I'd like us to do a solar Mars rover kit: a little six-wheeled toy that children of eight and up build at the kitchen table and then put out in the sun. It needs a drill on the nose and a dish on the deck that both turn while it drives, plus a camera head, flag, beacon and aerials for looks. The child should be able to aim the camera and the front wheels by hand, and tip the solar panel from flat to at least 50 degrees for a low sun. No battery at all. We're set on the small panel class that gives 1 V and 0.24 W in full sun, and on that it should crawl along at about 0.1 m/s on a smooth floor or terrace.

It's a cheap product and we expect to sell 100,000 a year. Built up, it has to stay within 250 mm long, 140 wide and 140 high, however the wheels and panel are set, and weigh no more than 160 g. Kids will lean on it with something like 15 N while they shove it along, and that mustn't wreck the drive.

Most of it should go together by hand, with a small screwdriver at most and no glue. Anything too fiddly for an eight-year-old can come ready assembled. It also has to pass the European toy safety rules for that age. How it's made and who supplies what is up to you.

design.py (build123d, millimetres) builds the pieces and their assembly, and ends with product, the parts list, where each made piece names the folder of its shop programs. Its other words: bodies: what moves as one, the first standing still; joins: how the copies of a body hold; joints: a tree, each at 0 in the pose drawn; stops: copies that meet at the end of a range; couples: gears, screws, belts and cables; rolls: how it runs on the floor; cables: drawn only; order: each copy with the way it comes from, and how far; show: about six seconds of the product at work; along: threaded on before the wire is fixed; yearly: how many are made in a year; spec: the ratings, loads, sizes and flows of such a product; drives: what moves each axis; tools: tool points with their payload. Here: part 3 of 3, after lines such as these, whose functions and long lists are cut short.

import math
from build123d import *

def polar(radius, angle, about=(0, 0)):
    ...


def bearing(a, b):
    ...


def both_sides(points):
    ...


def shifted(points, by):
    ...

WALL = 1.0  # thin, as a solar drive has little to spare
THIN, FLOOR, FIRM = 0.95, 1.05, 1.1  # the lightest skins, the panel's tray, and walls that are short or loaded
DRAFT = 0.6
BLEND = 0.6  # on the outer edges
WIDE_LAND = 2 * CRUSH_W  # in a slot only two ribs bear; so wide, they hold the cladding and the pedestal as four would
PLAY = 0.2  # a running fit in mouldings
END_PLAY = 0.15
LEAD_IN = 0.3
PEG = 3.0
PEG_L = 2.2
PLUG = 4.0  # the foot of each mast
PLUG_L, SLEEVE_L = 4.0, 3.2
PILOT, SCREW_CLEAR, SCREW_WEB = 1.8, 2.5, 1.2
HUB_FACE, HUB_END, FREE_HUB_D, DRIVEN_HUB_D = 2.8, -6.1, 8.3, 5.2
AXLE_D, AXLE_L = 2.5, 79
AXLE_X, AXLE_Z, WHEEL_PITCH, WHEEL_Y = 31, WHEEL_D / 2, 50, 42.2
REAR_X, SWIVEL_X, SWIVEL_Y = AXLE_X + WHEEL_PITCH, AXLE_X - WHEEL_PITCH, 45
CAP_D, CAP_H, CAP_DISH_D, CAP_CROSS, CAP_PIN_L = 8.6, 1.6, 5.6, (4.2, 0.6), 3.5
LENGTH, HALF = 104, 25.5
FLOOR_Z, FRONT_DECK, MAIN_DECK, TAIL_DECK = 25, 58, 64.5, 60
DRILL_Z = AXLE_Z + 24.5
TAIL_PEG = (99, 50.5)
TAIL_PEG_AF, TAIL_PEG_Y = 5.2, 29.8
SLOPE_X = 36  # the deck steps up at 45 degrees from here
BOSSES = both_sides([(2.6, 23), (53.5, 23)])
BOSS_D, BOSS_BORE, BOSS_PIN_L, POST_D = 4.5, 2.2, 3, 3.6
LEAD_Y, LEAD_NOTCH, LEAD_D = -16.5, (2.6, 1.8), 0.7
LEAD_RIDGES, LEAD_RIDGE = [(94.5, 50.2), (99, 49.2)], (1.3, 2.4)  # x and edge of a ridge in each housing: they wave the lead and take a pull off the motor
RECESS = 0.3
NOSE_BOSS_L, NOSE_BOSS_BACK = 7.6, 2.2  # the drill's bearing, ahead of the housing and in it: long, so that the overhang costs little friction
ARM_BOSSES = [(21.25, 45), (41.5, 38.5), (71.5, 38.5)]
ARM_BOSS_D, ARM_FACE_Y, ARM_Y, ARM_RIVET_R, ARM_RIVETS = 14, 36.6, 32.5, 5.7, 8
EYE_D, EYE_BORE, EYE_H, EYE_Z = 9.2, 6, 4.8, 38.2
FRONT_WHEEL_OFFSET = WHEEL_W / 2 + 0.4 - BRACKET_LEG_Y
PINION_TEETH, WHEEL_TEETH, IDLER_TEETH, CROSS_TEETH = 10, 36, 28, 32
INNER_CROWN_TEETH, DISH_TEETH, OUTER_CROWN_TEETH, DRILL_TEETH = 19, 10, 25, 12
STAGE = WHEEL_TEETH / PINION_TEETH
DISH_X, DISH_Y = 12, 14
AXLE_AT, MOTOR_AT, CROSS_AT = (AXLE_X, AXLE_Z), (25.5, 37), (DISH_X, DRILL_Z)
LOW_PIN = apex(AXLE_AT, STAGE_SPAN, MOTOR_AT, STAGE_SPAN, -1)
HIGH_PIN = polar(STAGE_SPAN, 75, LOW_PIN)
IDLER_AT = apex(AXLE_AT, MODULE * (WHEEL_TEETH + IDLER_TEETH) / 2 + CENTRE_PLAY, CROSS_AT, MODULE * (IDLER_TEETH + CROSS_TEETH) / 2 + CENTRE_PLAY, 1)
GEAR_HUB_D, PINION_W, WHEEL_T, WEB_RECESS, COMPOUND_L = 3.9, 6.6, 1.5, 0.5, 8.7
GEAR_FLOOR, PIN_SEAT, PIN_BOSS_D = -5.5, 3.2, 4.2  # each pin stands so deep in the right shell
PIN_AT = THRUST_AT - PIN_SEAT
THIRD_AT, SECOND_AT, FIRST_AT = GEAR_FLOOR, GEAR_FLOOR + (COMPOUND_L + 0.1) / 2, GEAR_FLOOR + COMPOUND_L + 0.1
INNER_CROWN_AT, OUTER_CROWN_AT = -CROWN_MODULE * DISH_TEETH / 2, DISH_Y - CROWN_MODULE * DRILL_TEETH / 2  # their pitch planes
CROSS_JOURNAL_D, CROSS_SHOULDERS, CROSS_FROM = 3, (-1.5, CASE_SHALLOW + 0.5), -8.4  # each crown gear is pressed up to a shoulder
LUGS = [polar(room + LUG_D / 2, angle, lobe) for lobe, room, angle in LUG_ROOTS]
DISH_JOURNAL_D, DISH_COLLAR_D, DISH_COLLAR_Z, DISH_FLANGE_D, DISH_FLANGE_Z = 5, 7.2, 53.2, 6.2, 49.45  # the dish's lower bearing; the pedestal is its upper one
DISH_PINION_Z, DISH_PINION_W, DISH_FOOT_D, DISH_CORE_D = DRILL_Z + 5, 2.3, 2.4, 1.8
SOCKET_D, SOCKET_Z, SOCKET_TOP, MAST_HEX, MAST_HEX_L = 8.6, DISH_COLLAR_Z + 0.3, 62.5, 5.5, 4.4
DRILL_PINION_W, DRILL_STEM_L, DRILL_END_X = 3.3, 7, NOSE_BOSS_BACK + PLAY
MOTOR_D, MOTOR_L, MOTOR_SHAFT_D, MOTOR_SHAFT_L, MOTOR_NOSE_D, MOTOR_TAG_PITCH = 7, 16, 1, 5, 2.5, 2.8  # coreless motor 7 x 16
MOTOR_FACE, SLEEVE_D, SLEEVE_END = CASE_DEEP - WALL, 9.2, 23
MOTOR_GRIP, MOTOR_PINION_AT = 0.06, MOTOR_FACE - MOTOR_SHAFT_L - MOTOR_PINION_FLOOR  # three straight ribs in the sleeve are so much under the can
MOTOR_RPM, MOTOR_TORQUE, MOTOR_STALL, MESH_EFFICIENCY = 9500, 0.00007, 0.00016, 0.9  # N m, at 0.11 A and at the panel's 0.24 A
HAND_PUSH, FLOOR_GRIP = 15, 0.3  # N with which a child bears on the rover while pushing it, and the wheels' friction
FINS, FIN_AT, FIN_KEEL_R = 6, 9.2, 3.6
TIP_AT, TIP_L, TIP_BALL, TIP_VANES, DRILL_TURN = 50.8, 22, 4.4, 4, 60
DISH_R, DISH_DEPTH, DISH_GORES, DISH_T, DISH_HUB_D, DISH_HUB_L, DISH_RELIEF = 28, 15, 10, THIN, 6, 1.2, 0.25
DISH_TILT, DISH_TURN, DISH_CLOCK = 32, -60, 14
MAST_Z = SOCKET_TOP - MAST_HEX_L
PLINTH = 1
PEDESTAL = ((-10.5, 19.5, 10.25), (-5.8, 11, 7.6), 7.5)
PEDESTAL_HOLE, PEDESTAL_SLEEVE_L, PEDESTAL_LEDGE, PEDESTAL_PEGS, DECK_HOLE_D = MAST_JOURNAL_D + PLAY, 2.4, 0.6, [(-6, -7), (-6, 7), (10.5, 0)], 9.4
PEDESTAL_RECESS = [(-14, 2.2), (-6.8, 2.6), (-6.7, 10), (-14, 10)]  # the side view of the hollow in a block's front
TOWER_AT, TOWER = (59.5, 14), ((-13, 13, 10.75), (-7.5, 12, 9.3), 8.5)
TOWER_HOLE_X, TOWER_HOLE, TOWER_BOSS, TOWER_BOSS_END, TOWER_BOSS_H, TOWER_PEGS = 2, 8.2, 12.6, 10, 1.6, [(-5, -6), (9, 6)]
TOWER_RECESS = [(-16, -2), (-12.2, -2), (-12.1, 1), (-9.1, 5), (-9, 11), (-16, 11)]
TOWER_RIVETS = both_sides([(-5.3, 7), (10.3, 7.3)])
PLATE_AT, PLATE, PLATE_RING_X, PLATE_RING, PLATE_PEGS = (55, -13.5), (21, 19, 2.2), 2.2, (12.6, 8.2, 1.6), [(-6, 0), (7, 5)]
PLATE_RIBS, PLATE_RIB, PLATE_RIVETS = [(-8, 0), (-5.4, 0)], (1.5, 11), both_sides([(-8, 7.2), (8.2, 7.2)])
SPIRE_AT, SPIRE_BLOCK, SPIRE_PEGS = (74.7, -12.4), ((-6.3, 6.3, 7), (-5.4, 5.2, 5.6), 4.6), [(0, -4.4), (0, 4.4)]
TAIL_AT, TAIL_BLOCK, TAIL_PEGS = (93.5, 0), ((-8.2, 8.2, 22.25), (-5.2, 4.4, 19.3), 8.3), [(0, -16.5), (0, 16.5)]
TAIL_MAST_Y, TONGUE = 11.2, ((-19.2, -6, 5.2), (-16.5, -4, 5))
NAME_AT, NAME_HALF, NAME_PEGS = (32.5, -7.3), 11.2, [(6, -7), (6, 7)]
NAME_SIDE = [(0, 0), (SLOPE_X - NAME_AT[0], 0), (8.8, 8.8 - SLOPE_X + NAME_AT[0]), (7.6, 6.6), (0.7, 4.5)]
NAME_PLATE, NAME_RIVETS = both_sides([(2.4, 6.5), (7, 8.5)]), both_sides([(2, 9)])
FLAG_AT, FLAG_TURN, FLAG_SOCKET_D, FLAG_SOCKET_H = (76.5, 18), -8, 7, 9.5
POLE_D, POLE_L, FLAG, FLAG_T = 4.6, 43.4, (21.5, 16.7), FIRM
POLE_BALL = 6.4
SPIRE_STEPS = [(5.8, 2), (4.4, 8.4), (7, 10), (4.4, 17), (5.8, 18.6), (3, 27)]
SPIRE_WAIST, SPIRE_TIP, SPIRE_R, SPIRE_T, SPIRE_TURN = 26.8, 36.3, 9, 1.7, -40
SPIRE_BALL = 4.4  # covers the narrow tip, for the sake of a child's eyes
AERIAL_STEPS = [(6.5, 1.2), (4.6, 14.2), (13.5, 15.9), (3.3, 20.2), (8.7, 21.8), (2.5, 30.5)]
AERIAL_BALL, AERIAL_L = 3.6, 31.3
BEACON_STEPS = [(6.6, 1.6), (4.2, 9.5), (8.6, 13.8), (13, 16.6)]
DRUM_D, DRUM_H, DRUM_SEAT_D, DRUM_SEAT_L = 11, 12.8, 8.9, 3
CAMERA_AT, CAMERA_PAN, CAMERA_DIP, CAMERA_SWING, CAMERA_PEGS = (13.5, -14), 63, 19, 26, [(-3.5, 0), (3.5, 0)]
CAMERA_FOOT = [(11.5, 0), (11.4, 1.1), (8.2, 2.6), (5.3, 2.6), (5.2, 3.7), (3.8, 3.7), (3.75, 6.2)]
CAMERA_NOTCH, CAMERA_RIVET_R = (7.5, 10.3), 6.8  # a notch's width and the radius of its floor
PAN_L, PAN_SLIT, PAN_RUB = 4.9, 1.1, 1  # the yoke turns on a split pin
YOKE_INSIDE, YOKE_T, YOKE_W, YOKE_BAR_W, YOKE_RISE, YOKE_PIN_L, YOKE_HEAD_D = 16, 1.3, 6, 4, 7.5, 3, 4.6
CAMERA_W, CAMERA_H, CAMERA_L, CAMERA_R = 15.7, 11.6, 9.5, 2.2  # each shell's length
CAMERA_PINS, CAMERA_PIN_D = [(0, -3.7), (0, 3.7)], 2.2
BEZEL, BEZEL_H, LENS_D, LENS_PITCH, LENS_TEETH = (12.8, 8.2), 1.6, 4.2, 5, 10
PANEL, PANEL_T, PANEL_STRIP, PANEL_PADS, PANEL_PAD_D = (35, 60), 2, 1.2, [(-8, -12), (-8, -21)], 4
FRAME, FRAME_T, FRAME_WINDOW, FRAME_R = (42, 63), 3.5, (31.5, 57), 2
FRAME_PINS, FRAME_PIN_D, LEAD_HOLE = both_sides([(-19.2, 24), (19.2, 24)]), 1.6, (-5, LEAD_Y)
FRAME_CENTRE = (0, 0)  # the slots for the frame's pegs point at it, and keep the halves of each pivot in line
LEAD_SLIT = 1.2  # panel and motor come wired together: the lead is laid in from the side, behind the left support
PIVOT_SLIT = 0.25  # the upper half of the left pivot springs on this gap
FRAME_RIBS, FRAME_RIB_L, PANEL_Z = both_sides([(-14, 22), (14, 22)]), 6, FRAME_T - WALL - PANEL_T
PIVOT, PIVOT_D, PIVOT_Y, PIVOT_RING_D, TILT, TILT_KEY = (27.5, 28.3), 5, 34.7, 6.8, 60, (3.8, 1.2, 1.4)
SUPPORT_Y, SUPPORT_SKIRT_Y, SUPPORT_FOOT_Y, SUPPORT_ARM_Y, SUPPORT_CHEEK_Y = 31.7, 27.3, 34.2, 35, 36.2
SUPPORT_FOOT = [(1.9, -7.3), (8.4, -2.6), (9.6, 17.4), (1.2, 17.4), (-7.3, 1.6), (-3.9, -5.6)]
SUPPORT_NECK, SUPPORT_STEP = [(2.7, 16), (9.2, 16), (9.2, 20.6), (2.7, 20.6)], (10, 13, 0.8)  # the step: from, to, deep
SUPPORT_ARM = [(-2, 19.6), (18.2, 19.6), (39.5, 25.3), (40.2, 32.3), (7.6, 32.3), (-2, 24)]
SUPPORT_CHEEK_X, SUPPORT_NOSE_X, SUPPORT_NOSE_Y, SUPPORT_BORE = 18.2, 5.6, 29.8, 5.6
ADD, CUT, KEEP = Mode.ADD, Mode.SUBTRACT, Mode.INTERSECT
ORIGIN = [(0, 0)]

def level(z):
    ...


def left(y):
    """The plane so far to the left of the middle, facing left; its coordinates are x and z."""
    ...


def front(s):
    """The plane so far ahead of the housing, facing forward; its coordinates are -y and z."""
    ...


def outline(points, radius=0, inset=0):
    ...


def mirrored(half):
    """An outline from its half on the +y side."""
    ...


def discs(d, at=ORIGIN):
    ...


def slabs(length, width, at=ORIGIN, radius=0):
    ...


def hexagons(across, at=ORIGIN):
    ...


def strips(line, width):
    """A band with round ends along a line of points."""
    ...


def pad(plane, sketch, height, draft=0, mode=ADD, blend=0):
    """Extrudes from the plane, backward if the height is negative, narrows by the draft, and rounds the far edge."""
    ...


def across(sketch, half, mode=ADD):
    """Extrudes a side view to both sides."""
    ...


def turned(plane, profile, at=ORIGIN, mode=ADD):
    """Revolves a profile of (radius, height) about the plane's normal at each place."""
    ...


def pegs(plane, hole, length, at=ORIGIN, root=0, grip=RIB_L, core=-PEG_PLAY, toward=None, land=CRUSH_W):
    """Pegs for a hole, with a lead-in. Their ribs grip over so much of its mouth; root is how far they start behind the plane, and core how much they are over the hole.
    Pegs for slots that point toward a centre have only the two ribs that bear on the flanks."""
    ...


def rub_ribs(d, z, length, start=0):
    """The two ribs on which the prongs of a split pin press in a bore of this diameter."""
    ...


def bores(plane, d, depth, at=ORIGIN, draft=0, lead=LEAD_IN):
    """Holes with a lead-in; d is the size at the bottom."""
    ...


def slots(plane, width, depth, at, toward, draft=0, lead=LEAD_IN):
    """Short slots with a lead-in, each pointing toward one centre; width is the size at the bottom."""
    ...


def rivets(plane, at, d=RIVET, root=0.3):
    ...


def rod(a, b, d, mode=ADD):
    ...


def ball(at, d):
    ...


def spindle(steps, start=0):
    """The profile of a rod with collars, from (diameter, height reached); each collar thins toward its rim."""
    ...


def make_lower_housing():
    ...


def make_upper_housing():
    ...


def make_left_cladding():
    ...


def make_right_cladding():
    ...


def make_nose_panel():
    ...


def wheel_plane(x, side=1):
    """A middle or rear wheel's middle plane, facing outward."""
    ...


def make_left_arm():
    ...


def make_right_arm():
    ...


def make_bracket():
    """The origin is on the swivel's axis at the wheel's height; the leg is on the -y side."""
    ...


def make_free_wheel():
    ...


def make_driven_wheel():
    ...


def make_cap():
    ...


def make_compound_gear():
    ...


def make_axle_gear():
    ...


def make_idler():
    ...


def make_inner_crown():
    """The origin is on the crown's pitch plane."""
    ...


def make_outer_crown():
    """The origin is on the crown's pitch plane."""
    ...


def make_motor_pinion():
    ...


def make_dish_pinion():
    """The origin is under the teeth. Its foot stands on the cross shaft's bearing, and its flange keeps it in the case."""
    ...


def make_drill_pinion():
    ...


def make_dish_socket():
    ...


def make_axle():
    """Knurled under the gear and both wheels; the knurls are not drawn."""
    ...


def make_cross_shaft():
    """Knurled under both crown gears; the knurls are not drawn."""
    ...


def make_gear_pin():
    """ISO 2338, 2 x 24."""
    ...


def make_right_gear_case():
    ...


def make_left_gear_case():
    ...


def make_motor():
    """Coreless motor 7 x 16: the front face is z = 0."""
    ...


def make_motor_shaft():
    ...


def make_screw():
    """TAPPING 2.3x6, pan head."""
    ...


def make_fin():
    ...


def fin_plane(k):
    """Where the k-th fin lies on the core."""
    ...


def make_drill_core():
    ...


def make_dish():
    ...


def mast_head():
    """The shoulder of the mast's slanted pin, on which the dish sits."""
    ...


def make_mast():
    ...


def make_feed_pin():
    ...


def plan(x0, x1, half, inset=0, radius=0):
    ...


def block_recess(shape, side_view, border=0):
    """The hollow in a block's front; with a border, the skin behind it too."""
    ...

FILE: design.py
def block(shape, peg_places, sockets=(), recess=None, ledge=0, sleeve=None):
    """A hollow block with sloping sides on a plinth, with pegs for the deck and sockets for masts; sleeve is the size and length of a bearing in its top."""
    foot, top, height = shape
    with BuildPart() as room:
        loft([level(0) * plan(*foot, WALL + ledge), level(PLINTH - 0.3) * plan(*foot, WALL + ledge + 0.03), level(height - FIRM) * plan(top[0] + 0.5, top[1] - THIN, top[2] - 0.8)], ruled=True)
        if recess:
            add(block_recess(shape, recess, FIRM), mode=CUT)
        turned(level(0), [(0, 0), (PEG / 2 + 0.15, 0), (PEG / 2 + 0.25, height), (0, height)], peg_places, CUT)
        if sockets:
            turned(level(height), [(0, -SLEEVE_L), (PLUG / 2 + WALL, -SLEEVE_L), (PLUG / 2 + FIRM, 0), (0, 0)], sockets, CUT)
        if sleeve:
            pad(level(height), discs(sleeve[0] + 2 * FIRM), -sleeve[1], 1, CUT)
    with BuildPart() as solid:
        loft([level(PLINTH) * plan(*foot, ledge + 0.05, 1.5 * BLEND), level(height) * plan(*top, radius=1.5 * BLEND)], ruled=True)
        fillet(solid.edges().group_by(Axis.Z)[-1], BLEND)
        loft([level(0) * plan(*foot, radius=1.5 * BLEND), level(PLINTH) * plan(*foot, 0.05, 1.5 * BLEND)], ruled=True)
        if recess:
            add(block_recess(shape, recess), mode=CUT)
        add(room.part, mode=CUT)
        if sleeve:  # its pegs stand in slots that point at the bearing
            pegs(level(0), PEG, -PEG_L, peg_places, toward=ORIGIN[0], land=WIDE_LAND)
            bores(level(height), sleeve[0], -sleeve[1])
        else:
            pegs(level(0), PEG, -PEG_L, peg_places)
        if sockets:
            bores(level(height), PLUG, -SLEEVE_L, sockets)
    return solid.part


def make_pedestal():
    """The mast's foot runs in its top."""
    with BuildPart() as pedestal:
        add(block(PEDESTAL, PEDESTAL_PEGS, recess=PEDESTAL_RECESS, ledge=PEDESTAL_LEDGE, sleeve=(PEDESTAL_HOLE, PEDESTAL_SLEEVE_L)))
        pad(level(PEDESTAL[2] - PEDESTAL_SLEEVE_L), discs(PEDESTAL_HOLE), PEDESTAL_SLEEVE_L - PEDESTAL[2], -1, CUT)
    return pedestal.part


def make_tower_block():
    top = level(TOWER[2])
    with BuildSketch() as boss:
        add(discs(TOWER_BOSS, [(TOWER_HOLE_X - 1.5, 0)]))
        add(plan(TOWER_HOLE_X - 1.5, TOWER_BOSS_END, TOWER_BOSS / 2))
    with BuildPart() as tower:
        add(block(TOWER, TOWER_PEGS, recess=TOWER_RECESS))
        pad(top, boss.sketch, TOWER_BOSS_H, blend=BLEND)
        bores(top.offset(TOWER_BOSS_H), TOWER_HOLE, -TOWER_BOSS_H - FIRM, [(TOWER_HOLE_X, 0)])
        rivets(top, TOWER_RIVETS, 1.3)
    return tower.part


def make_socket_plate():
    length, width, height = PLATE
    ring_d, ring_bore, ring_h = PLATE_RING
    with BuildSketch() as pocket:
        RectangleRounded(length - 2 * FIRM, width - 2 * FIRM, 1)
        add(discs(ring_bore + 2 * FIRM, [(PLATE_RING_X, 0)]), mode=CUT)
        add(discs(POST_D + 1, PLATE_PEGS), mode=CUT)
    with BuildPart() as plate:
        pad(level(0), slabs(length, width, radius=2), height)
        chamfer(plate.edges().group_by(Axis.Z)[-1], 0.4)
        pad(level(height), discs(ring_d, [(PLATE_RING_X, 0)]), ring_h, 5, blend=BLEND)
        bores(level(height + ring_h), ring_bore, FIRM - height - ring_h, [(PLATE_RING_X, 0)])
        pad(level(0), pocket.sketch, height - FIRM, mode=CUT)
        pad(level(height), slabs(*PLATE_RIB, PLATE_RIBS, 0.7), 0.5)
        rivets(level(height), PLATE_RIVETS, 2)
        pegs(level(0), PEG, -PEG_L, PLATE_PEGS)
    return plate.part


def make_spire_block():
    return block(SPIRE_BLOCK, SPIRE_PEGS, ORIGIN)


def make_tail_block():
    foot, _, height = TAIL_BLOCK
    step = MAIN_DECK - TAIL_DECK + RECESS
    with BuildPart() as tongue:
        loft([level(step) * plan(*TONGUE[0]), level(step + PLINTH) * plan(*TONGUE[0], 0.05), level(height) * plan(*TONGUE[1])], ruled=True)
        loft([level(0) * plan(foot[0], foot[0] + WALL, TONGUE[0][2] + 0.1), level(step) * plan(foot[0] - 0.1, TONGUE[0][1], TONGUE[0][2])], ruled=True)
        pad(level(step), plan(TONGUE[1][0] + 0.5, foot[0] - WALL, TONGUE[1][2] - WALL), height - step - FIRM, 3, CUT)
    with BuildPart() as tail:
        add(block(TAIL_BLOCK, TAIL_PEGS, both_sides([(0, TAIL_MAST_Y)])))
        add(tongue.part)
    return tail.part


def make_name_block():
    (x0, z0), (x1, z1) = NAME_SIDE[-1], NAME_SIDE[-2]
    top = Plane((x0, 0, z0), x_dir=(x1 - x0, 0, z1 - z0), z_dir=(z0 - z1, 0, x1 - x0)).shift_origin((x0, 0, z0))
    plate = shifted([NAME_PLATE[k] for k in (0, 2, 3, 1)], (-x0, 0))
    with BuildPart() as name:
        across(outline(NAME_SIDE), NAME_HALF + 1)
        pad(level(0), slabs(4 * NAME_HALF, 2 * NAME_HALF), 2 * z1, 2, KEEP)
        fillet([edge for edge in name.edges() if x0 / 3 < edge.center().X < (x0 + x1) / 2 + 0.1 and edge.center().Z > z0 / 3], BLEND)
        pad(top, outline(plate), 0.5, 25)
        rivets(top, shifted(NAME_RIVETS, (-x0, 0)), 1.2)
        pad(level(0), plan(WALL + 0.3, SLOPE_X - NAME_AT[0] + 0.8, NAME_HALF - WALL), z0 - THIN, 3, CUT)
        pegs(level(z0 + 0.5), PEG, -z0 - 1.3, NAME_PEGS, grip=z1)
    return name.part


def plug():
    """The foot that a mast is plugged in with."""
    pegs(level(0), PLUG, 0.2 - PLUG_L, root=0.5)


def make_flag_socket():
    with BuildPart() as socket:
        pad(level(0), discs(FLAG_SOCKET_D), FLAG_SOCKET_H, DRAFT)
        bores(level(FLAG_SOCKET_H), PLUG, -PLUG_L)
        pad(level(FLAG_SOCKET_H - PLUG_L), discs(PLUG - 0.2), 2 * WALL + PLUG_L - FLAG_SOCKET_H, 2, CUT)
        plug()
    return socket.part


def make_flag():
    length, height = FLAG
    with BuildPart() as flag:
        turned(level(0), spindle([(POLE_D, 4.6), (POLE_D - 0.4, 5.1), (POLE_D, POLE_L)]))
        plug()
        ball((0, 0, POLE_L), POLE_BALL)
        across(slabs(length, height, [(length / 2, POLE_L - POLE_BALL / 2 - height / 2)], 1), FLAG_T / 2)
    return flag.part


def make_spire():
    foot = SPIRE_STEPS[-2][1] - 0.5
    diamond = outline([(1.8, foot), (SPIRE_R - 0.8, SPIRE_WAIST), (0.8, SPIRE_TIP), (-0.8, SPIRE_TIP), (0.8 - SPIRE_R, SPIRE_WAIST), (-1.8, foot)])
    with BuildPart() as upright:
        extrude(Plane.YZ * diamond, amount=SPIRE_T, both=True)
        pad(level(0), outline([(SPIRE_T / 2, 0), (SPIRE_T / 2 - 0.2, SPIRE_R), (0.2 - SPIRE_T / 2, SPIRE_R), (-SPIRE_T / 2, 0), (0.2 - SPIRE_T / 2, -SPIRE_R), (SPIRE_T / 2 - 0.2, -SPIRE_R)]), SPIRE_TIP, mode=KEEP)
    with BuildPart() as waist:
        pad(level(SPIRE_WAIST - SPIRE_T), outline([polar(SPIRE_R + 0.6, 90 * k) for k in range(4)], 1.5), 2 * SPIRE_T)
        lens = [(-SPIRE_R - 1, SPIRE_T / 2 - 0.2), (0, SPIRE_T / 2), (SPIRE_R + 1, SPIRE_T / 2 - 0.2)]
        extrude(Plane.YZ * outline(shifted(mirrored(lens), (0, SPIRE_WAIST))), amount=2 * SPIRE_R, both=True, mode=KEEP)
    with BuildPart() as spire:
        turned(level(0), spindle(SPIRE_STEPS))
        plug()
        across(diamond, SPIRE_T / 2 - 0.1)
        add(upright.part)
        add(waist.part)
        ball((0, 0, SPIRE_TIP), SPIRE_BALL)
    return spire.part


def make_aerial():
    with BuildPart() as aerial:
        turned(level(0), spindle(AERIAL_STEPS))
        plug()
        ball((0, 0, AERIAL_L), AERIAL_BALL)
    return aerial.part


def make_beacon_stem():
    (_, cup_foot), (cup_d, _), (rim_d, top) = BEACON_STEPS[1:]
    with BuildPart() as beacon:
        turned(level(0), [*spindle(BEACON_STEPS)[:-3], (rim_d / 2, top - LEAD_IN), (rim_d / 2 - LEAD_IN, top), (0, top)])
        plug()
        pegs(level(top), DRUM_SEAT_D, DRUM_SEAT_L)
        pad(level(top + DRUM_SEAT_L), discs(cup_d - 2 * THIN), cup_foot + FIRM - top - DRUM_SEAT_L, 1, CUT)
    return beacon.part


def make_beacon_drum():
    with BuildPart() as drum:
        pad(level(0), discs(DRUM_D), DRUM_H, DRAFT)
        fillet(drum.edges().group_by(Axis.Z)[-1], 0.4)
        bores(level(0), DRUM_SEAT_D, DRUM_SEAT_L + 0.1)
        pad(level(DRUM_SEAT_L), discs(DRUM_SEAT_D - 0.1), DRUM_H - DRUM_SEAT_L - FIRM, DRAFT, CUT)
    return drum.part


# Camera

def make_camera_base():
    top = CAMERA_FOOT[-1][1]
    with BuildSketch() as notch:
        add(plan(0, 2 * CAMERA_NOTCH[1], CAMERA_NOTCH[0] / 2))
        Circle(CAMERA_NOTCH[1], mode=CUT)
    with BuildPart() as base:
        turned(level(0), [(0, 0), *CAMERA_FOOT, (0, top)])
        with PolarLocations(0, 4, 45):
            pad(level(0), notch.sketch, top, mode=CUT)
        turned(level(0), [(3.1, 0), (9.3, 0), (9.2, 0.8), (7.8, 1.5), (3.15, 1.5)], mode=CUT)
        pad(level(0), discs(PEG + 0.3, CAMERA_PEGS), 1.5, -1)
        rivets(level(CAMERA_FOOT[2][1]), [polar(CAMERA_RIVET_R, 45 * k) for k in range(8)], 1.2)
        bores(level(top), PLUG, -PAN_L - 0.1)
        pegs(level(0), PEG, -PEG_L, CAMERA_PEGS)
    return base.part


def make_yoke():
    """The camera looks along -x; its pins lie along y."""
    inside, pin_z = YOKE_INSIDE / 2, YOKE_T + YOKE_RISE
    with BuildSketch() as cheek:
        add(discs(YOKE_W, [(0, pin_z)]))
        add(outline([(-YOKE_BAR_W / 2, 0), (YOKE_BAR_W / 2, 0), (YOKE_W / 2, pin_z), (-YOKE_W / 2, pin_z)]))
    with BuildPart() as yoke:
        across(cheek.sketch, inside + YOKE_T)
        with BuildSketch(Plane.YZ):
            with Locations((0, 2 * pin_z)):
                RectangleRounded(2 * (inside + YOKE_T), 4 * pin_z, 2.6)
            with Locations((0, 2 * pin_z + YOKE_T)):
                RectangleRounded(2 * inside, 4 * pin_z, 2.6 - YOKE_T, mode=CUT)
        extrude(amount=YOKE_W, both=True, mode=KEEP)
        pegs(level(0), PLUG, -PAN_L, root=0.5, grip=0)
        rub_ribs(PLUG, 2 * LEAD_IN - PAN_L, PAN_RUB - LEAD_IN, 90)
        for way in (1, -1):
            pad(Plane.YZ, strips([(0, -PAN_SLIT / 2 - 0.1), (0, -2 * PAN_L)], PAN_SLIT), way * PLUG / 2, -DRAFT, CUT)
        for side in (1, -1):
            pegs(left(side * inside), PEG, -side * YOKE_PIN_L, [(0, pin_z)], root=0.5)
            pad(left(side * (inside + YOKE_T)), discs(YOKE_HEAD_D, [(0, pin_z)]), side * THIN, 10)
            pad(left(side * (inside + YOKE_T + THIN)), slabs(2 * YOKE_W, CAP_CROSS[1], [(0, pin_z)]), -side * 0.4, mode=CUT)
    return yoke.part


def camera_shell(post_wall):
    """Half the camera, from the plane of the yoke's pins along +z; x runs along the pins. Its two posts stand out from the dowels by post_wall."""
    with BuildPart() as room:
        pad(level(0), slabs(CAMERA_W - 2 * FIRM, CAMERA_H - 2 * FIRM, radius=CAMERA_R - FIRM), CAMERA_L - FIRM, DRAFT)
        turned(level(0), [(0, 0), (CAMERA_PIN_D / 2 + post_wall, 0), (CAMERA_PIN_D / 2 + post_wall + 0.15, CAMERA_L), (0, CAMERA_L)], CAMERA_PINS, CUT)
    with BuildPart() as shell:
        pad(level(0), slabs(CAMERA_W, CAMERA_H, radius=CAMERA_R), CAMERA_L, DRAFT)
        fillet(shell.edges().group_by(Axis.Z)[-1], 1)
        add(room.part, mode=CUT)
        rod((-CAMERA_W, 0, 0), (CAMERA_W, 0, 0), PEG, CUT)
    return shell.part


def make_camera_front():
    with BuildSketch() as lenses:
        with GridLocations(LENS_PITCH, 0, 2, 1):
            Circle(LENS_D / 2)
            with PolarLocations(LENS_D / 2, LENS_TEETH):
                Rectangle(0.9, 0.7)
    face = level(CAMERA_L + BEZEL_H)
    with BuildPart() as shell:
        add(camera_shell(THIN))
        pad(level(CAMERA_L), slabs(*BEZEL, radius=0.8), BEZEL_H, 1)
        pad(face, slabs(BEZEL[0] - 2 * FIRM, BEZEL[1] - 2 * FIRM, radius=0.4), -BEZEL_H + 0.2, mode=CUT)
        pad(face.offset(-0.3), lenses.sketch, -BEZEL_H)
        bores(level(0), CAMERA_PIN_D, PEG_L + 0.8, CAMERA_PINS)
        pad(level(PEG_L), discs(CAMERA_PIN_D - 0.1, CAMERA_PINS), CAMERA_L - FIRM - PEG_L, DRAFT, CUT)
    return shell.part


def make_camera_back():
    with BuildPart() as shell:
        add(camera_shell(0.3))
        pegs(level(0), CAMERA_PIN_D, -PEG_L - 0.5, CAMERA_PINS)
    return shell.part


# Solar panel: the origin of the frame is the middle of the tilt axis, that of the panel the middle of its back

def frame_half(way):
    with BuildPart() as pivot:
        length = PIVOT_Y - FRAME[1] / 2
        pegs(left(FRAME[1] / 2), PIVOT_D, length, root=0.6, grip=length)  # the left pivot holds the setting, the right one runs
        pegs(left(-FRAME[1] / 2), PIVOT_D, -length, root=0.6, grip=0, core=-PLAY)
        pad(level(0), slabs(*(2 * size for size in FRAME)), way * FRAME_T, mode=KEEP)
    with BuildPart() as frame:
        pad(level(0), slabs(*FRAME, radius=FRAME_R), way * FRAME_T, 1)
        fillet(frame.edges().group_by(Axis.Z)[-1 if way > 0 else 0], 0.5)
        add(pivot.part)
    return frame.part


def make_frame_top():
    with BuildPart() as frame:
        add(frame_half(1))
        pad(level(0), slabs(PANEL[0] + 0.3, PANEL[1] + 0.3), FRAME_T - WALL, mode=CUT)
        pad(level(0), slabs(FRAME[0] - 2 * WALL, 2 * FRAME_PINS[-1][1] - POST_D), FRAME_T - WALL, mode=CUT)
        pad(level(0), slabs(FRAME[0] - 2 * FIRM, FRAME[1] / 2 - FRAME_PINS[-1][1] - POST_D / 2 - 1.5, both_sides([(0, (FRAME[1] / 2 + FRAME_PINS[-1][1]) / 2 + 0.15)])), FRAME_T - WALL, mode=CUT)
        pad(level(FRAME_T), slabs(*FRAME_WINDOW), -FRAME_T, mode=CUT)
        pad(level(0), slabs(2 * PIVOT_D, 2 * PIVOT_D, [(0, -FRAME[1] / 2 - PIVOT_D)]), PIVOT_SLIT, mode=CUT)
        pegs(level(0), FRAME_PIN_D, -PEG_L, FRAME_PINS, toward=FRAME_CENTRE)
    return frame.part


def make_frame_bottom():
    reach, thick, length = TILT_KEY
    with BuildSketch() as tray:
        RectangleRounded(FRAME[0] - 2 * FIRM, FRAME[1] - 2 * FIRM, FRAME_R - FIRM)
        add(discs(POST_D, FRAME_PINS), mode=CUT)
    with BuildPart() as frame:
        add(frame_half(-1))
        pad(level(0), tray.sketch, FLOOR - FRAME_T, mode=CUT)
        pad(level(FLOOR - FRAME_T), slabs(FIRM, FRAME_RIB_L, FRAME_RIBS), FRAME_T - FLOOR + PANEL_Z)  # the panel lies on these
        slots(level(0), FRAME_PIN_D, -PEG_L - 0.3, FRAME_PINS, FRAME_CENTRE)
        bores(level(-FRAME_T), LEAD_NOTCH[0], FLOOR, [LEAD_HOLE])
        pad(level(0), strips([LEAD_HOLE, (LEAD_HOLE[0], -FRAME[1])], LEAD_SLIT), -FRAME_T, mode=CUT)
        pad(level(0), slabs(reach, length + 0.6, both_sides([(reach / 2, FRAME[1] / 2 + length / 2 - 0.3)])), -thick)
    return frame.part


def make_solar_panel():
    with BuildPart() as panel:
        pad(level(0), slabs(*PANEL), PANEL_T)
        chamfer(panel.edges().group_by(Axis.Z)[-1], 0.7)
        add(make_panel_conductors(), mode=CUT)
    return panel.part


def make_panel_conductors():
    with BuildPart() as conductors:
        pad(level(PANEL_T), slabs(PANEL[0] - 3, PANEL_STRIP), -0.2)
        pad(level(0), discs(PANEL_PAD_D, PANEL_PADS), 0.2)
    return conductors.part

def make_left_support():
    """The origin is on the tail peg's axis, in the rover's middle."""
    split_plane = left(SUPPORT_Y)
    with BuildSketch() as arm:
        add(outline(SUPPORT_ARM))
        ends = arm.vertices().sort_by(Axis.X)
        fillet(ends[-2:], 3.4)
        fillet(arm.vertices().sort_by(Axis.X)[:2], 2)
    with BuildSketch() as cheek:
        add(arm.sketch)
        add(slabs(2 * LENGTH, LENGTH, [(SUPPORT_CHEEK_X + LENGTH, 0)]), mode=CUT)
    with BuildSketch() as nose:
        add(arm.sketch)
        add(slabs(2 * LENGTH, LENGTH, [(SUPPORT_NOSE_X + LENGTH, 0)]), mode=CUT)
    with BuildSketch() as arm_room:
        add(arm.sketch)
        offset(amount=-1.2, kind=Kind.INTERSECTION)
        add(discs(2 * (TILT_KEY[0] + 0.6 + FIRM), [PIVOT]), mode=CUT)
    reach, thick, length = TILT_KEY
    swung = [polar(math.hypot(*corner), bearing((0, 0), corner) - TILT) for corner in ((reach + 0.4, -thick), (0, -thick))]
    key_way = outline(shifted([(0, 0), *(polar(reach + 0.4, -TILT * k / 3) for k in range(4)), *swung], PIVOT))
    start, end, deep = SUPPORT_STEP
    step = [(-SUPPORT_FOOT_Y, start), (deep - SUPPORT_FOOT_Y, end), (deep - SUPPORT_FOOT_Y, 2 * end), (-SUPPORT_FOOT_Y, 2 * end)]
    waist = [(-SUPPORT_SKIRT_Y, start), (-SUPPORT_NOSE_Y, end + 1), (-SUPPORT_NOSE_Y, 2 * end), (-SUPPORT_SKIRT_Y, 2 * end)]
    with BuildPart() as foot_room:
        pad(left(SUPPORT_SKIRT_Y), outline(SUPPORT_FOOT, inset=FIRM), SUPPORT_FOOT_Y - FIRM - SUPPORT_SKIRT_Y, 1)
        extrude(Plane.YZ * outline(shifted(step, (FIRM, -0.3))), amount=LENGTH, both=True, mode=CUT)
        pad(left(SUPPORT_FOOT_Y), discs(SUPPORT_BORE + 2.6), SUPPORT_SKIRT_Y - SUPPORT_FOOT_Y, 1, CUT)
    with BuildPart() as support:
        pad(split_plane, outline(SUPPORT_FOOT, 0.8), SUPPORT_FOOT_Y - SUPPORT_Y, 3, blend=BLEND)
        extrude(Plane.YZ * outline(step), amount=LENGTH, both=True, mode=CUT)
        pad(split_plane, outline(SUPPORT_FOOT, 0.8), SUPPORT_SKIRT_Y - SUPPORT_Y, 1)
        extrude(Plane.YZ * outline(waist), amount=LENGTH, both=True, mode=CUT)
        pad(split_plane.offset(-1.5), outline(SUPPORT_NECK), 2.9)
        pad(split_plane, arm.sketch, SUPPORT_ARM_Y - SUPPORT_Y, 2, blend=BLEND)
        pad(split_plane, cheek.sketch, SUPPORT_CHEEK_Y - SUPPORT_Y, 2, blend=BLEND)
        pad(split_plane, nose.sketch, SUPPORT_NOSE_Y - SUPPORT_Y, 1)
        add(foot_room.part, mode=CUT)
        pad(split_plane, arm_room.sketch & slabs(2 * LENGTH, LENGTH, [(SUPPORT_NOSE_X + LENGTH, 0)]), SUPPORT_ARM_Y - SUPPORT_Y - FIRM, mode=CUT)
        pad(left(SUPPORT_NOSE_Y), outline(SUPPORT_ARM, inset=1.5) & slabs(2 * LENGTH, LENGTH, [(SUPPORT_NOSE_X - 1.2 - LENGTH, 0)]), SUPPORT_CHEEK_Y - SUPPORT_NOSE_Y - FIRM, 1, CUT)
        # hexagon socket and screw seat
        pad(left(SUPPORT_SKIRT_Y), hexagons(TAIL_PEG_AF + 0.1), TAIL_PEG_Y - SUPPORT_SKIRT_Y, mode=CUT)
        pad(left(TAIL_PEG_Y), discs(SCREW_CLEAR), SCREW_WEB, mode=CUT)
        bores(left(SUPPORT_FOOT_Y), SUPPORT_BORE - 0.3, TAIL_PEG_Y + SCREW_WEB - SUPPORT_FOOT_Y, draft=2)
        # the frame's pivot, and the way that its key swings in
        bores(split_plane, PIVOT_D, SUPPORT_ARM_Y - SUPPORT_Y, [PIVOT])
        pad(left(SUPPORT_ARM_Y), discs(PIVOT_RING_D, [PIVOT]), -0.6, mode=CUT)
        pad(split_plane, key_way, length, mode=CUT)
    return support.part


def make_right_support():
    with BuildPart() as support:
        add(mirror(make_left_support(), Plane.XZ, mode=Mode.PRIVATE))
    return support.part


# Where the pieces lie

def meshed(at, teeth, other_at, other_teeth, other_turn):
    """How far a gear is turned so that a gap of it faces the tooth of the other."""
    line = bearing(other_at, at)
    return line + 180 + 180 / teeth - (other_turn - line) * other_teeth / teeth


def in_case(at, height, turn=0):
    return left(-DISH_Y).location * Location((*at, height), (0, 0, turn))


def on_deck(at, z, turn=0):
    return Location((*at, z), (0, 0, turn))


CROSS_TURN = 90 + (180 + (DISH_TURN - 90) * DISH_TEETH) / INNER_CROWN_TEETH
IDLER_TURN = meshed(IDLER_AT, IDLER_TEETH, CROSS_AT, CROSS_TEETH, CROSS_TURN)
AXLE_TURN = meshed(AXLE_AT, WHEEL_TEETH, IDLER_AT, IDLER_TEETH, IDLER_TURN)
THIRD_TURN = meshed(LOW_PIN, PINION_TEETH, AXLE_AT, WHEEL_TEETH, AXLE_TURN)
SECOND_TURN = meshed(HIGH_PIN, PINION_TEETH, LOW_PIN, WHEEL_TEETH, THIRD_TURN)
FIRST_TURN = meshed(LOW_PIN, PINION_TEETH, HIGH_PIN, WHEEL_TEETH, SECOND_TURN)
MOTOR_TURN = meshed(MOTOR_AT, PINION_TEETH, LOW_PIN, WHEEL_TEETH, FIRST_TURN)
FLIP = Location((0, 0, 0), (180, 0, 0))
DRILL = Plane((0, 0, DRILL_Z), x_dir=(0, -1, 0), z_dir=(-1, 0, 0)).location * Location((0, 0, 0), (0, 0, DRILL_TURN))
MAST = on_deck((DISH_X, DISH_Y), MAST_Z, DISH_TURN)
DISH = MAST * mast_head().location * Location((0, 0, DISH_HUB_L))
BRACKETS = [Location((SWIVEL_X, y, AXLE_Z)) for y in (-SWIVEL_Y, SWIVEL_Y)]
FRONT_WHEELS = [place * left(-FRONT_WHEEL_OFFSET).location * FLIP for place in BRACKETS]
MIDDLE_WHEELS, REAR_WHEELS = ([wheel_plane(x, side).location for side in (1, -1)] for x in (AXLE_X, REAR_X))
YOKE = on_deck(CAMERA_AT, FRONT_DECK + CAMERA_FOOT[-1][1], CAMERA_PAN)
CAMERA = YOKE * Location((0, 0, YOKE_T + YOKE_RISE), (0, -CAMERA_DIP, 0)) * front(0).location
FRAME_AT = (TAIL_PEG[0] + PIVOT[0], 0, TAIL_PEG[1] + PIVOT[1])
TAIL_TOP = TAIL_DECK - RECESS + TAIL_BLOCK[2]

if __name__ == "__main__":
    compound_gear, gear_pin, screw, cap, fin = make_compound_gear(), make_gear_pin(), make_screw(), make_cap(), make_fin()
    free_wheel, driven_wheel, bracket = make_free_wheel(), make_driven_wheel(), make_bracket()
    assembly = Compound(children=[
        Location() * make_lower_housing(),  # Lower housing-1
        Location() * make_upper_housing(),  # Upper housing-1
        Location() * make_left_cladding(),  # Left cladding-1
        Location() * make_right_cladding(),  # Right cladding-1
        Location() * make_nose_panel(),  # Nose panel-1
        in_case((0, 0), 0) * make_right_gear_case(),  # Right gear case-1
        in_case((0, 0), 0) * make_left_gear_case(),  # Left gear case-1
        *[in_case(at, PIN_AT) * gear_pin for at in (LOW_PIN, HIGH_PIN, IDLER_AT)],  # Gear pin
        *[in_case(at, -SCREW_WEB) * FLIP * screw for at in LUGS],  # Screw
        in_case(MOTOR_AT, MOTOR_FACE) * FLIP * make_motor(),  # Motor-1
        in_case(MOTOR_AT, MOTOR_FACE) * FLIP * make_motor_shaft(),  # Motor shaft-1
        in_case(MOTOR_AT, MOTOR_PINION_AT, MOTOR_TURN) * make_motor_pinion(),  # Motor pinion-1
        in_case(LOW_PIN, FIRST_AT, FIRST_TURN) * compound_gear,  # Compound gear-1
        in_case(HIGH_PIN, SECOND_AT, SECOND_TURN) * compound_gear,  # Compound gear-2
        in_case(LOW_PIN, THIRD_AT, THIRD_TURN) * compound_gear,  # Compound gear-3
        in_case(AXLE_AT, GEAR_FLOOR, AXLE_TURN) * make_axle_gear(),  # Axle gear-1
        in_case(AXLE_AT, DISH_Y - AXLE_L / 2) * make_axle(),  # Axle-1
        in_case(IDLER_AT, GEAR_FLOOR, IDLER_TURN) * make_idler(),  # Idler-1
        in_case(CROSS_AT, CROSS_FROM) * make_cross_shaft(),  # Cross shaft-1
        in_case(CROSS_AT, INNER_CROWN_AT, CROSS_TURN) * make_inner_crown(),  # Inner crown gear-1
        in_case(CROSS_AT, OUTER_CROWN_AT, 180 + 180 / OUTER_CROWN_TEETH) * make_outer_crown(),  # Outer crown gear-1
        on_deck((DISH_X, DISH_Y), DISH_PINION_Z, DISH_TURN) * make_dish_pinion(),  # Dish pinion-1
        on_deck((DISH_X, DISH_Y), SOCKET_Z, DISH_TURN) * make_dish_socket(),  # Dish socket-1
        MAST * make_mast(),  # Mast-1
        DISH * Location((0, 0, 0), (0, 0, DISH_CLOCK)) * make_dish(),  # Dish-1
        DISH * Location((0, 0, DISH_T + 0.3)) * make_feed_pin(),  # Feed pin-1
        DRILL * Location((0, 0, -DRILL_END_X - DRILL_PINION_W)) * make_drill_pinion(),  # Drill pinion-1
        DRILL * make_drill_core(),  # Drill core-1
        *[DRILL * fin_plane(k).location * fin for k in range(FINS)],  # Drill fin
        Location() * make_left_arm(),  # Left arm-1
        Location() * make_right_arm(),  # Right arm-1
        *[place * bracket for place in BRACKETS],  # Bracket
        *[place * driven_wheel for place in MIDDLE_WHEELS],  # Driven wheel
        *[place * free_wheel for place in FRONT_WHEELS + REAR_WHEELS],  # Free wheel
        *[place * Location((0, 0, HUB_FACE)) * cap for place in MIDDLE_WHEELS],  # Cap
        *[place * Location((0, 0, HUB_FACE + END_PLAY)) * cap for place in FRONT_WHEELS + REAR_WHEELS],  # Cap
        *[Plane((x, -side * ARM_FACE_Y, z), x_dir=(1, 0, 0), z_dir=(0, -side, 0)).location * cap for side in (1, -1) for x, z in ARM_BOSSES],  # Cap
        on_deck((DISH_X, DISH_Y), FRONT_DECK) * make_pedestal(),  # Pedestal-1
        on_deck(TOWER_AT, MAIN_DECK) * make_tower_block(),  # Tower block-1
        on_deck(PLATE_AT, MAIN_DECK) * make_socket_plate(),  # Socket plate-1
        on_deck(NAME_AT, FRONT_DECK) * make_name_block(),  # Name block-1
        on_deck(SPIRE_AT, MAIN_DECK) * make_spire_block(),  # Spire block-1
        on_deck(SPIRE_AT, MAIN_DECK + SPIRE_BLOCK[2], SPIRE_TURN) * make_spire(),  # Spire-1
        on_deck(TAIL_AT, TAIL_DECK - RECESS) * make_tail_block(),  # Tail block-1
        on_deck((TAIL_AT[0], TAIL_MAST_Y), TAIL_TOP) * make_aerial(),  # Aerial-1
        on_deck((TAIL_AT[0], -TAIL_MAST_Y), TAIL_TOP) * make_beacon_stem(),  # Beacon stem-1
        on_deck((TAIL_AT[0], -TAIL_MAST_Y), TAIL_TOP + BEACON_STEPS[-1][1]) * make_beacon_drum(),  # Beacon drum-1
        on_deck(FLAG_AT, MAIN_DECK) * make_flag_socket(),  # Flag socket-1
        on_deck(FLAG_AT, MAIN_DECK + FLAG_SOCKET_H, FLAG_TURN) * make_flag(),  # Flag-1
        on_deck(CAMERA_AT, FRONT_DECK) * make_camera_base(),  # Camera base-1
        YOKE * make_yoke(),  # Camera yoke-1
        CAMERA * make_camera_front(),  # Camera front-1
        CAMERA * FLIP * make_camera_back(),  # Camera back-1
        Location((TAIL_PEG[0], 0, TAIL_PEG[1])) * make_left_support(),  # Left support-1
        Location((TAIL_PEG[0], 0, TAIL_PEG[1])) * make_right_support(),  # Right support-1
        *[Plane((TAIL_PEG[0], -side * (TAIL_PEG_Y + SCREW_WEB), TAIL_PEG[1]), x_dir=(1, 0, 0), z_dir=(0, -side, 0)).location * screw for side in (1, -1)],  # Screw
        Location(FRAME_AT) * make_frame_bottom(),  # Frame bottom-1
        Location(FRAME_AT) * make_frame_top(),  # Frame top-1
        Location(FRAME_AT) * Location((0, 0, PANEL_Z)) * make_solar_panel(),  # Solar panel-1
        Location(FRAME_AT) * Location((0, 0, PANEL_Z)) * make_panel_conductors(),  # Panel conductors-1
    ])


def moulded(finish, *names, material="ABS"):
    return {name: {"folder": name.lower().replace(" ", "_"), "material": material, "finish": finish} for name in names}


def copies(name, first, last=None):
    return [f"{name}-{k}" for k in range(first, (last or first) + 1)]


def ones(*names):
    return [f"{name}-1" for name in names]


def pressed(into, *names):
    return [[name, into, "press"] for name in names]


def hinge(name, on, at, axis, moves=None, **more):
    return {"name": name, "type": "hinge", "on": on, "moves": moves or name, "at": list(at), "axis": list(axis), **more}


def case_point(at, height):
    return (at[0], DISH_Y - height, at[1])


def put(names, way=None, travel=20):
    return {"put": names, "from": list(way), "travel": travel} if way else {"put": names}


def lead(side):
    """One core, from its pad on the panel through the frame, a loop with slack for the whole tilt, the tail's notch and its ridges to the motor's back."""
    y, (x, _, z) = LEAD_Y + side * LEAD_D * 0.6, FRAME_AT
    pad_x, pad_y = PANEL_PADS[side < 0]
    motor_end = DISH_Y - MOTOR_FACE - MOTOR_L
    return [["panel", [x + pad_x, pad_y, z + PANEL_Z - LEAD_D / 2], [0, -side, -0.2]],
            ["panel", [x + LEAD_HOLE[0], y, z - FRAME_T], [0, 0, -1]],
            ["chassis", [LENGTH + 12, y, TAIL_PEG[1] + 1], [-1, 0, -1]],
            ["chassis", [LENGTH, y, TAIL_PEG[1] - 0.4], [-1, 0, 0]],
            *(["chassis", [ridge, y, edge + way * (LEAD_D / 2 + 0.1)], [-1, 0, 0]] for (ridge, edge), way in zip(LEAD_RIDGES[::-1], (-1, 1))),
            ["chassis", [BOSSES[-1][0], y - 1.5, MOTOR_AT[1] + side * MOTOR_TAG_PITCH / 2], [-1, 0, 0]],
            ["chassis", [MOTOR_AT[0] + 4, motor_end - 3.5, MOTOR_AT[1] + side * MOTOR_TAG_PITCH / 2], [-1, 0, 0]],
            ["chassis", [MOTOR_AT[0], motor_end + 0.4, MOTOR_AT[1] + side * MOTOR_TAG_PITCH / 2], [0, 1, 0]]]


LEFT, RIGHT, UP, DOWN, AHEAD, ASTERN = (0, -1, 0), (0, 1, 0), (0, 0, 1), (0, 0, -1), (-1, 0, 0), (1, 0, 0)
DISH_AXIS, CAMERA_AXIS, CAMERA_PIN_AXIS = Plane(DISH).z_dir, Plane(CAMERA).z_dir, Plane(CAMERA).x_dir
REDUCTION = STAGE**4  # 168 : 1; the axle makes 57 rpm and the rover 0.1 m/s, the dish 121 rpm and the drill 133
AXLE_GAIN = REDUCTION * MESH_EFFICIENCY**4
MOTOR = "coreless motor 7 x 16, shaft 1, 1 V 0.11 A, 9500 rpm"
SOLAR = "small solar panel 1 V 0.24 W, two cells, 60 x 35 x 2, epoxy, with potted leads"

product = {
    "name": "Solar Mars rover kit, engineering build",
    "yearly": 100000,
    "pieces": {
        **moulded("#f3f1ee plastic", "Lower housing", "Upper housing", "Left cladding", "Right cladding", "Nose panel", "Right gear case", "Left gear case", "Dish socket", "Mast", "Dish",
                  "Feed pin", "Cap", "Spire", "Aerial", "Beacon stem", "Flag socket", "Flag", "Camera yoke", "Frame bottom", "Frame top"),
        **moulded("#8a8a8e plastic", "Drill core", "Drill fin", "Left arm", "Right arm", "Bracket", "Pedestal", "Tower block", "Socket plate", "Name block", "Spire block",
                  "Tail block", "Camera base", "Camera front", "Camera back", "Left support", "Right support"),
        **moulded("#1b1b1e plastic", "Driven wheel", "Free wheel"),
        **moulded("#c4182c plastic", "Beacon drum"),
        **moulded("#ece8d8 plastic", "Motor pinion", "Compound gear", "Axle gear", "Idler", "Inner crown gear", "Outer crown gear", "Dish pinion", "Drill pinion", material="acetal (POM)"),
        "Axle": {"folder": "axle", "material": "cold-heading steel C10C", "finish": "nickel"},
        "Cross shaft": {"folder": "cross_shaft", "material": "cold-heading steel C10C", "finish": "nickel"},
        "Gear pin": {"bought": "ISO2338 2x24"},
        "Screw": {"bought": "TAPPING 2.3x6", "finish": "blackened steel"},
        "Motor": {"bought": MOTOR, "material": "steel, nickel plated", "finish": "nickel", "grams": 2.5},
        "Motor shaft": {"bought": MOTOR, "material": "stainless steel", "finish": "steel", "grams": 0.15},
        "Solar panel": {"bought": SOLAR, "material": "silicon on fibreglass, under epoxy", "finish": "#45434f plastic", "grams": 6},
        "Panel conductors": {"bought": SOLAR, "material": "tinned copper", "finish": "tinned", "grams": 0.1},
    },
    "bodies": {
        "chassis": ones("Lower housing"),
        "axle": [*ones("Axle", "Axle gear"), *copies("Driven wheel", 1, 2), *copies("Cap", 1, 2)],
        "motor": ones("Motor shaft", "Motor pinion"),
        "first gear": ["Compound gear-1"],
        "second gear": ["Compound gear-2"],
        "third gear": ["Compound gear-3"],
        "idler": ["Idler-1"],
        "cross shaft": ones("Cross shaft", "Inner crown gear", "Outer crown gear"),
        "drill": [*ones("Drill core", "Drill pinion"), *copies("Drill fin", 1, FINS)],
        "dish": ones("Dish pinion", "Dish socket", "Mast", "Dish", "Feed pin"),
        "left swivel": ["Bracket-1", "Cap-3"],
        "right swivel": ["Bracket-2", "Cap-4"],
        "left front wheel": ["Free wheel-1"],
        "right front wheel": ["Free wheel-2"],
        "left rear wheel": ["Free wheel-3"],
        "right rear wheel": ["Free wheel-4"],
        "yoke": ["Camera yoke-1"],
        "camera": ones("Camera front", "Camera back"),
        "panel": ones("Frame bottom", "Frame top", "Solar panel", "Panel conductors"),
    },
    "joins": [  # the gear case is also screwed, and the supports are held by their screws alone
        *pressed("Lower housing-1", *ones("Upper housing", "Left cladding", "Right cladding", "Nose panel")),
        *pressed("Upper housing-1", *ones("Left cladding", "Right cladding", "Nose panel", "Pedestal", "Tower block", "Socket plate", "Name block", "Spire block", "Tail block", "Flag socket", "Camera base")),
        *pressed("Right gear case-1", "Left gear case-1", *copies("Gear pin", 1, 3)),
        *pressed("Left gear case-1", "Motor-1", "Gear pin-1"),
        *pressed("Motor shaft-1", "Motor pinion-1"),
        *pressed("Axle-1", "Axle gear-1", *copies("Driven wheel", 1, 2)),
        *pressed("Cross shaft-1", *ones("Inner crown gear", "Outer crown gear")),
        *pressed("Drill core-1", "Drill pinion-1", *copies("Drill fin", 1, FINS)),
        *pressed("Dish socket-1", *ones("Dish pinion", "Mast")),
        *pressed("Mast-1", *ones("Dish", "Feed pin")),
        *pressed("Left cladding-1", "Left arm-1", *copies("Cap", 7, 9)),
        *pressed("Right cladding-1", "Right arm-1", *copies("Cap", 10, 12)),
        *([f"Cap-{k + 1}", holder, "press"] for k, holder in enumerate([*copies("Driven wheel", 1, 2), *copies("Bracket", 1, 2), *ones("Left arm", "Right arm")])),
        *pressed("Spire block-1", "Spire-1"),
        *pressed("Tail block-1", *ones("Aerial", "Beacon stem")),
        *pressed("Beacon stem-1", "Beacon drum-1"),
        *pressed("Flag socket-1", "Flag-1"),
        *pressed("Camera front-1", "Camera back-1"),
        *pressed("Frame bottom-1", "Frame top-1"),
        ["Bracket-1", "Left arm-1", "snap"],
        ["Bracket-2", "Right arm-1", "snap"],
    ],
    "joints": [
        hinge("axle", "chassis", case_point(AXLE_AT, DISH_Y), LEFT),
        hinge("third gear", "chassis", case_point(LOW_PIN, THIRD_AT + PINION_W), LEFT),
        hinge("second gear", "chassis", case_point(HIGH_PIN, SECOND_AT + PINION_W), LEFT),
        hinge("first gear", "chassis", case_point(LOW_PIN, FIRST_AT + PINION_W), LEFT),
        hinge("motor", "chassis", case_point(MOTOR_AT, MOTOR_FACE), LEFT),
        hinge("idler", "chassis", case_point(IDLER_AT, 0), LEFT),
        hinge("cross shaft", "chassis", case_point(CROSS_AT, 0), LEFT),
        hinge("drill", "chassis", (-NOSE_BOSS_L / 2, 0, DRILL_Z), AHEAD),
        hinge("dish", "chassis", (DISH_X, DISH_Y, DISH_COLLAR_Z), UP),
        hinge("left swivel", "chassis", (SWIVEL_X, -SWIVEL_Y, EYE_Z), UP, holds_by=["Bracket-1", "Left arm-1"]),
        hinge("right swivel", "chassis", (SWIVEL_X, SWIVEL_Y, EYE_Z), UP, holds_by=["Bracket-2", "Right arm-1"]),
        hinge("left front wheel", "left swivel", FRONT_WHEELS[0].position, LEFT),
        hinge("right front wheel", "right swivel", FRONT_WHEELS[1].position, LEFT),
        hinge("left rear wheel", "chassis", REAR_WHEELS[0].position, LEFT),
        hinge("right rear wheel", "chassis", REAR_WHEELS[1].position, LEFT),
        hinge("camera pan", "chassis", YOKE.position, UP, "yoke", holds_by=ones("Camera yoke", "Camera base")),
        hinge("camera tilt", "yoke", CAMERA.position, -CAMERA_PIN_AXIS, "camera", range=[CAMERA_DIP - CAMERA_SWING, CAMERA_DIP + CAMERA_SWING], holds_by=ones("Camera yoke", "Camera front")),
        hinge("panel tilt", "chassis", FRAME_AT, RIGHT, "panel", range=[0, TILT], holds_by=ones("Frame bottom", "Left support")),
    ],
    "stops": [{"joint": "panel tilt", "at": at, "between": ones("Frame bottom", "Left support")} for at in (0, TILT)],
    "couples": [
        {"follows": "third gear", "drive": "axle", "ratio": -STAGE, "between": ["Compound gear-3", "Axle gear-1"]},
        {"follows": "second gear", "drive": "third gear", "ratio": -STAGE, "between": ["Compound gear-2", "Compound gear-3"]},
        {"follows": "first gear", "drive": "second gear", "ratio": -STAGE, "between": ["Compound gear-1", "Compound gear-2"]},
        {"follows": "motor", "drive": "first gear", "ratio": -STAGE, "between": ["Motor pinion-1", "Compound gear-1"]},
        {"follows": "idler", "drive": "axle", "ratio": -WHEEL_TEETH / IDLER_TEETH, "between": ones("Idler", "Axle gear")},
        {"follows": "cross shaft", "drive": "idler", "ratio": -IDLER_TEETH / CROSS_TEETH, "between": ones("Inner crown gear", "Idler")},
        {"follows": "dish", "drive": "cross shaft", "ratio": INNER_CROWN_TEETH / DISH_TEETH, "between": ones("Dish pinion", "Inner crown gear")},
        {"follows": "drill", "drive": "cross shaft", "ratio": OUTER_CROWN_TEETH / DRILL_TEETH, "between": ones("Drill pinion", "Outer crown gear")},
    ],
    "drives": [{"joint": "axle", "by": ones("Motor", "Motor shaft"), "rated": MOTOR_TORQUE * AXLE_GAIN, "peak": MOTOR_STALL * AXLE_GAIN, "speed": 6 * MOTOR_RPM / REDUCTION, "brake": False}],
    "tools": [{"on": "Drill core-1", "at": [-TIP_AT - TIP_L - TIP_BALL / 2, 0, DRILL_Z], "payload_kg": 0}],  # the drill only spins
    "rolls": {"along": list(AHEAD), "driven_by": "axle",
              "wheels": [["axle", *copies("Driven wheel", 1, 2)], ["left front wheel", "Free wheel-1"], ["right front wheel", "Free wheel-2"], ["left rear wheel", "Free wheel-3"], ["right rear wheel", "Free wheel-4"]]},
    # One rail: the solar panel, 1 V and 240 mA in full sun, feeds the motor (110 mA running; stalled, all that the panel gives) through two 30 AWG cores, red for plus and black for minus.
    # There is no driver, switch, sensor or stop button: shade on the panel stops the rover.
    "cables": [{"d": LEAD_D, "finish": "red plastic", "through": lead(1)}, {"d": LEAD_D, "finish": "black plastic", "through": lead(-1)}],
    "order": [  # the lead joins motor and panel from the start, and is laid in as each housing and frame half closes; it has no step of its own
        {"group": "axle", "steps": [put(["Axle-1"]), put(["Axle gear-1"], RIGHT, 30)]},
        {"group": "cross shaft", "steps": [put(["Inner crown gear-1"]), put(["Cross shaft-1"], LEFT)]},
        {"group": "dish shaft", "steps": [put(["Dish pinion-1"]), put(["Dish socket-1"], UP, 10)]},
        {"group": "motor", "steps": [put(ones("Motor", "Motor shaft")), put(["Motor pinion-1"], RIGHT, 8)]},
        {"group": "gearbox", "steps": [  # teeth and bores get a dab of light grease
            put(["Right gear case-1"]), put(copies("Gear pin", 1, 3), LEFT), put(["@axle"], LEFT, 40), put(["@cross shaft"], LEFT), put(["Idler-1"], LEFT, 25),
            put(["Compound gear-3"], LEFT, 25), put(["Compound gear-2"], LEFT), put(["Compound gear-1"], LEFT), put(["@dish shaft"], LEFT),
            put(["Left gear case-1"], LEFT, 60), put(copies("Screw", 1, 4), RIGHT, 15), put(["Outer crown gear-1"], LEFT), put(["@motor"], LEFT)]},
        {"group": "nose", "steps": [
            put(["Nose panel-1"]), put(["Drill core-1"], AHEAD, 10), put(["Drill pinion-1"], ASTERN, 10),
            *(put([f"Drill fin-{k + 1}"], Plane(DRILL * fin_plane(k).location).z_dir, 10) for k in range(FINS))]},
        *({"group": f"front wheel {k}", "steps": [put([f"Bracket-{k}"]), put([f"Free wheel-{k}"], RIGHT), put([f"Cap-{k + 2}"], RIGHT, 10)]} for k in (1, 2)),
        {"group": "panel", "steps": [put(["Frame bottom-1"]), put(ones("Solar panel", "Panel conductors"), UP, 10), put(["Frame top-1"], UP, 10)]},
        {"group": "camera", "steps": [put(["Camera yoke-1"]), put(["Camera front-1"], CAMERA_AXIS, 10), put(["Camera back-1"], -CAMERA_AXIS, 10)]},
        put(["Lower housing-1"]),
        put(["@gearbox"], UP, 55),
        put(["Upper housing-1"], UP, 30),
        put(["Left cladding-1"], LEFT), put(["Right cladding-1"], RIGHT),
        put(["@nose"], AHEAD),
        put(["Left arm-1"], LEFT), put(["Right arm-1"], RIGHT),
        put(copies("Cap", 7, 9), LEFT, 10), put(copies("Cap", 10, 12), RIGHT, 10),
        put(["Driven wheel-1", "Free wheel-3"], LEFT), put(["Driven wheel-2", "Free wheel-4"], RIGHT),
        put(["Cap-1", "Cap-5"], LEFT, 10), put(["Cap-2", "Cap-6"], RIGHT, 10),
        put(["@front wheel 1"], DOWN, 12), put(["@front wheel 2"], DOWN, 12),
        put(ones("Pedestal", "Camera base", "Name block", "Tower block", "Socket plate", "Flag socket", "Spire block"), UP, 10),
        put(["Tail block-1"], UP, 15),
        put(["Left support-1"], LEFT, 10), put(["Screw-5"], LEFT, 12),
        put(["@panel"], RIGHT, 10),
        put(["Right support-1"], RIGHT, 10), put(["Screw-6"], RIGHT, 12),
        put(["@camera"], UP, 10),
        put(ones("Flag", "Spire", "Aerial", "Beacon stem", "Mast"), UP, 15),
        put(["Beacon drum-1"], UP, 10),
        put(["Dish-1"], DISH_AXIS, 10), put(["Feed pin-1"], DISH_AXIS, 10),
    ],
    "show": [
        {"move": {"panel tilt": 40, "camera pan": -CAMERA_PAN, "camera tilt": CAMERA_DIP + 10}, "seconds": 1.2},
        {"move": {"axle": 720}, "seconds": 3.6, "steady": True},
        {"move": {"left swivel": 25, "right swivel": 25, "panel tilt": 0, "camera pan": 0, "camera tilt": 0}, "seconds": 1.2},
    ],
    "spec": {"grams": 120, "volts": 1, "watts": 0.24,
             "loads": [{"joint": "axle", "newton_metres": HAND_PUSH * FLOOR_GRIP * AXLE_Z / 1000}]},  # pushed by hand until the wheels skid; the stalled motor gives a quarter of it
}
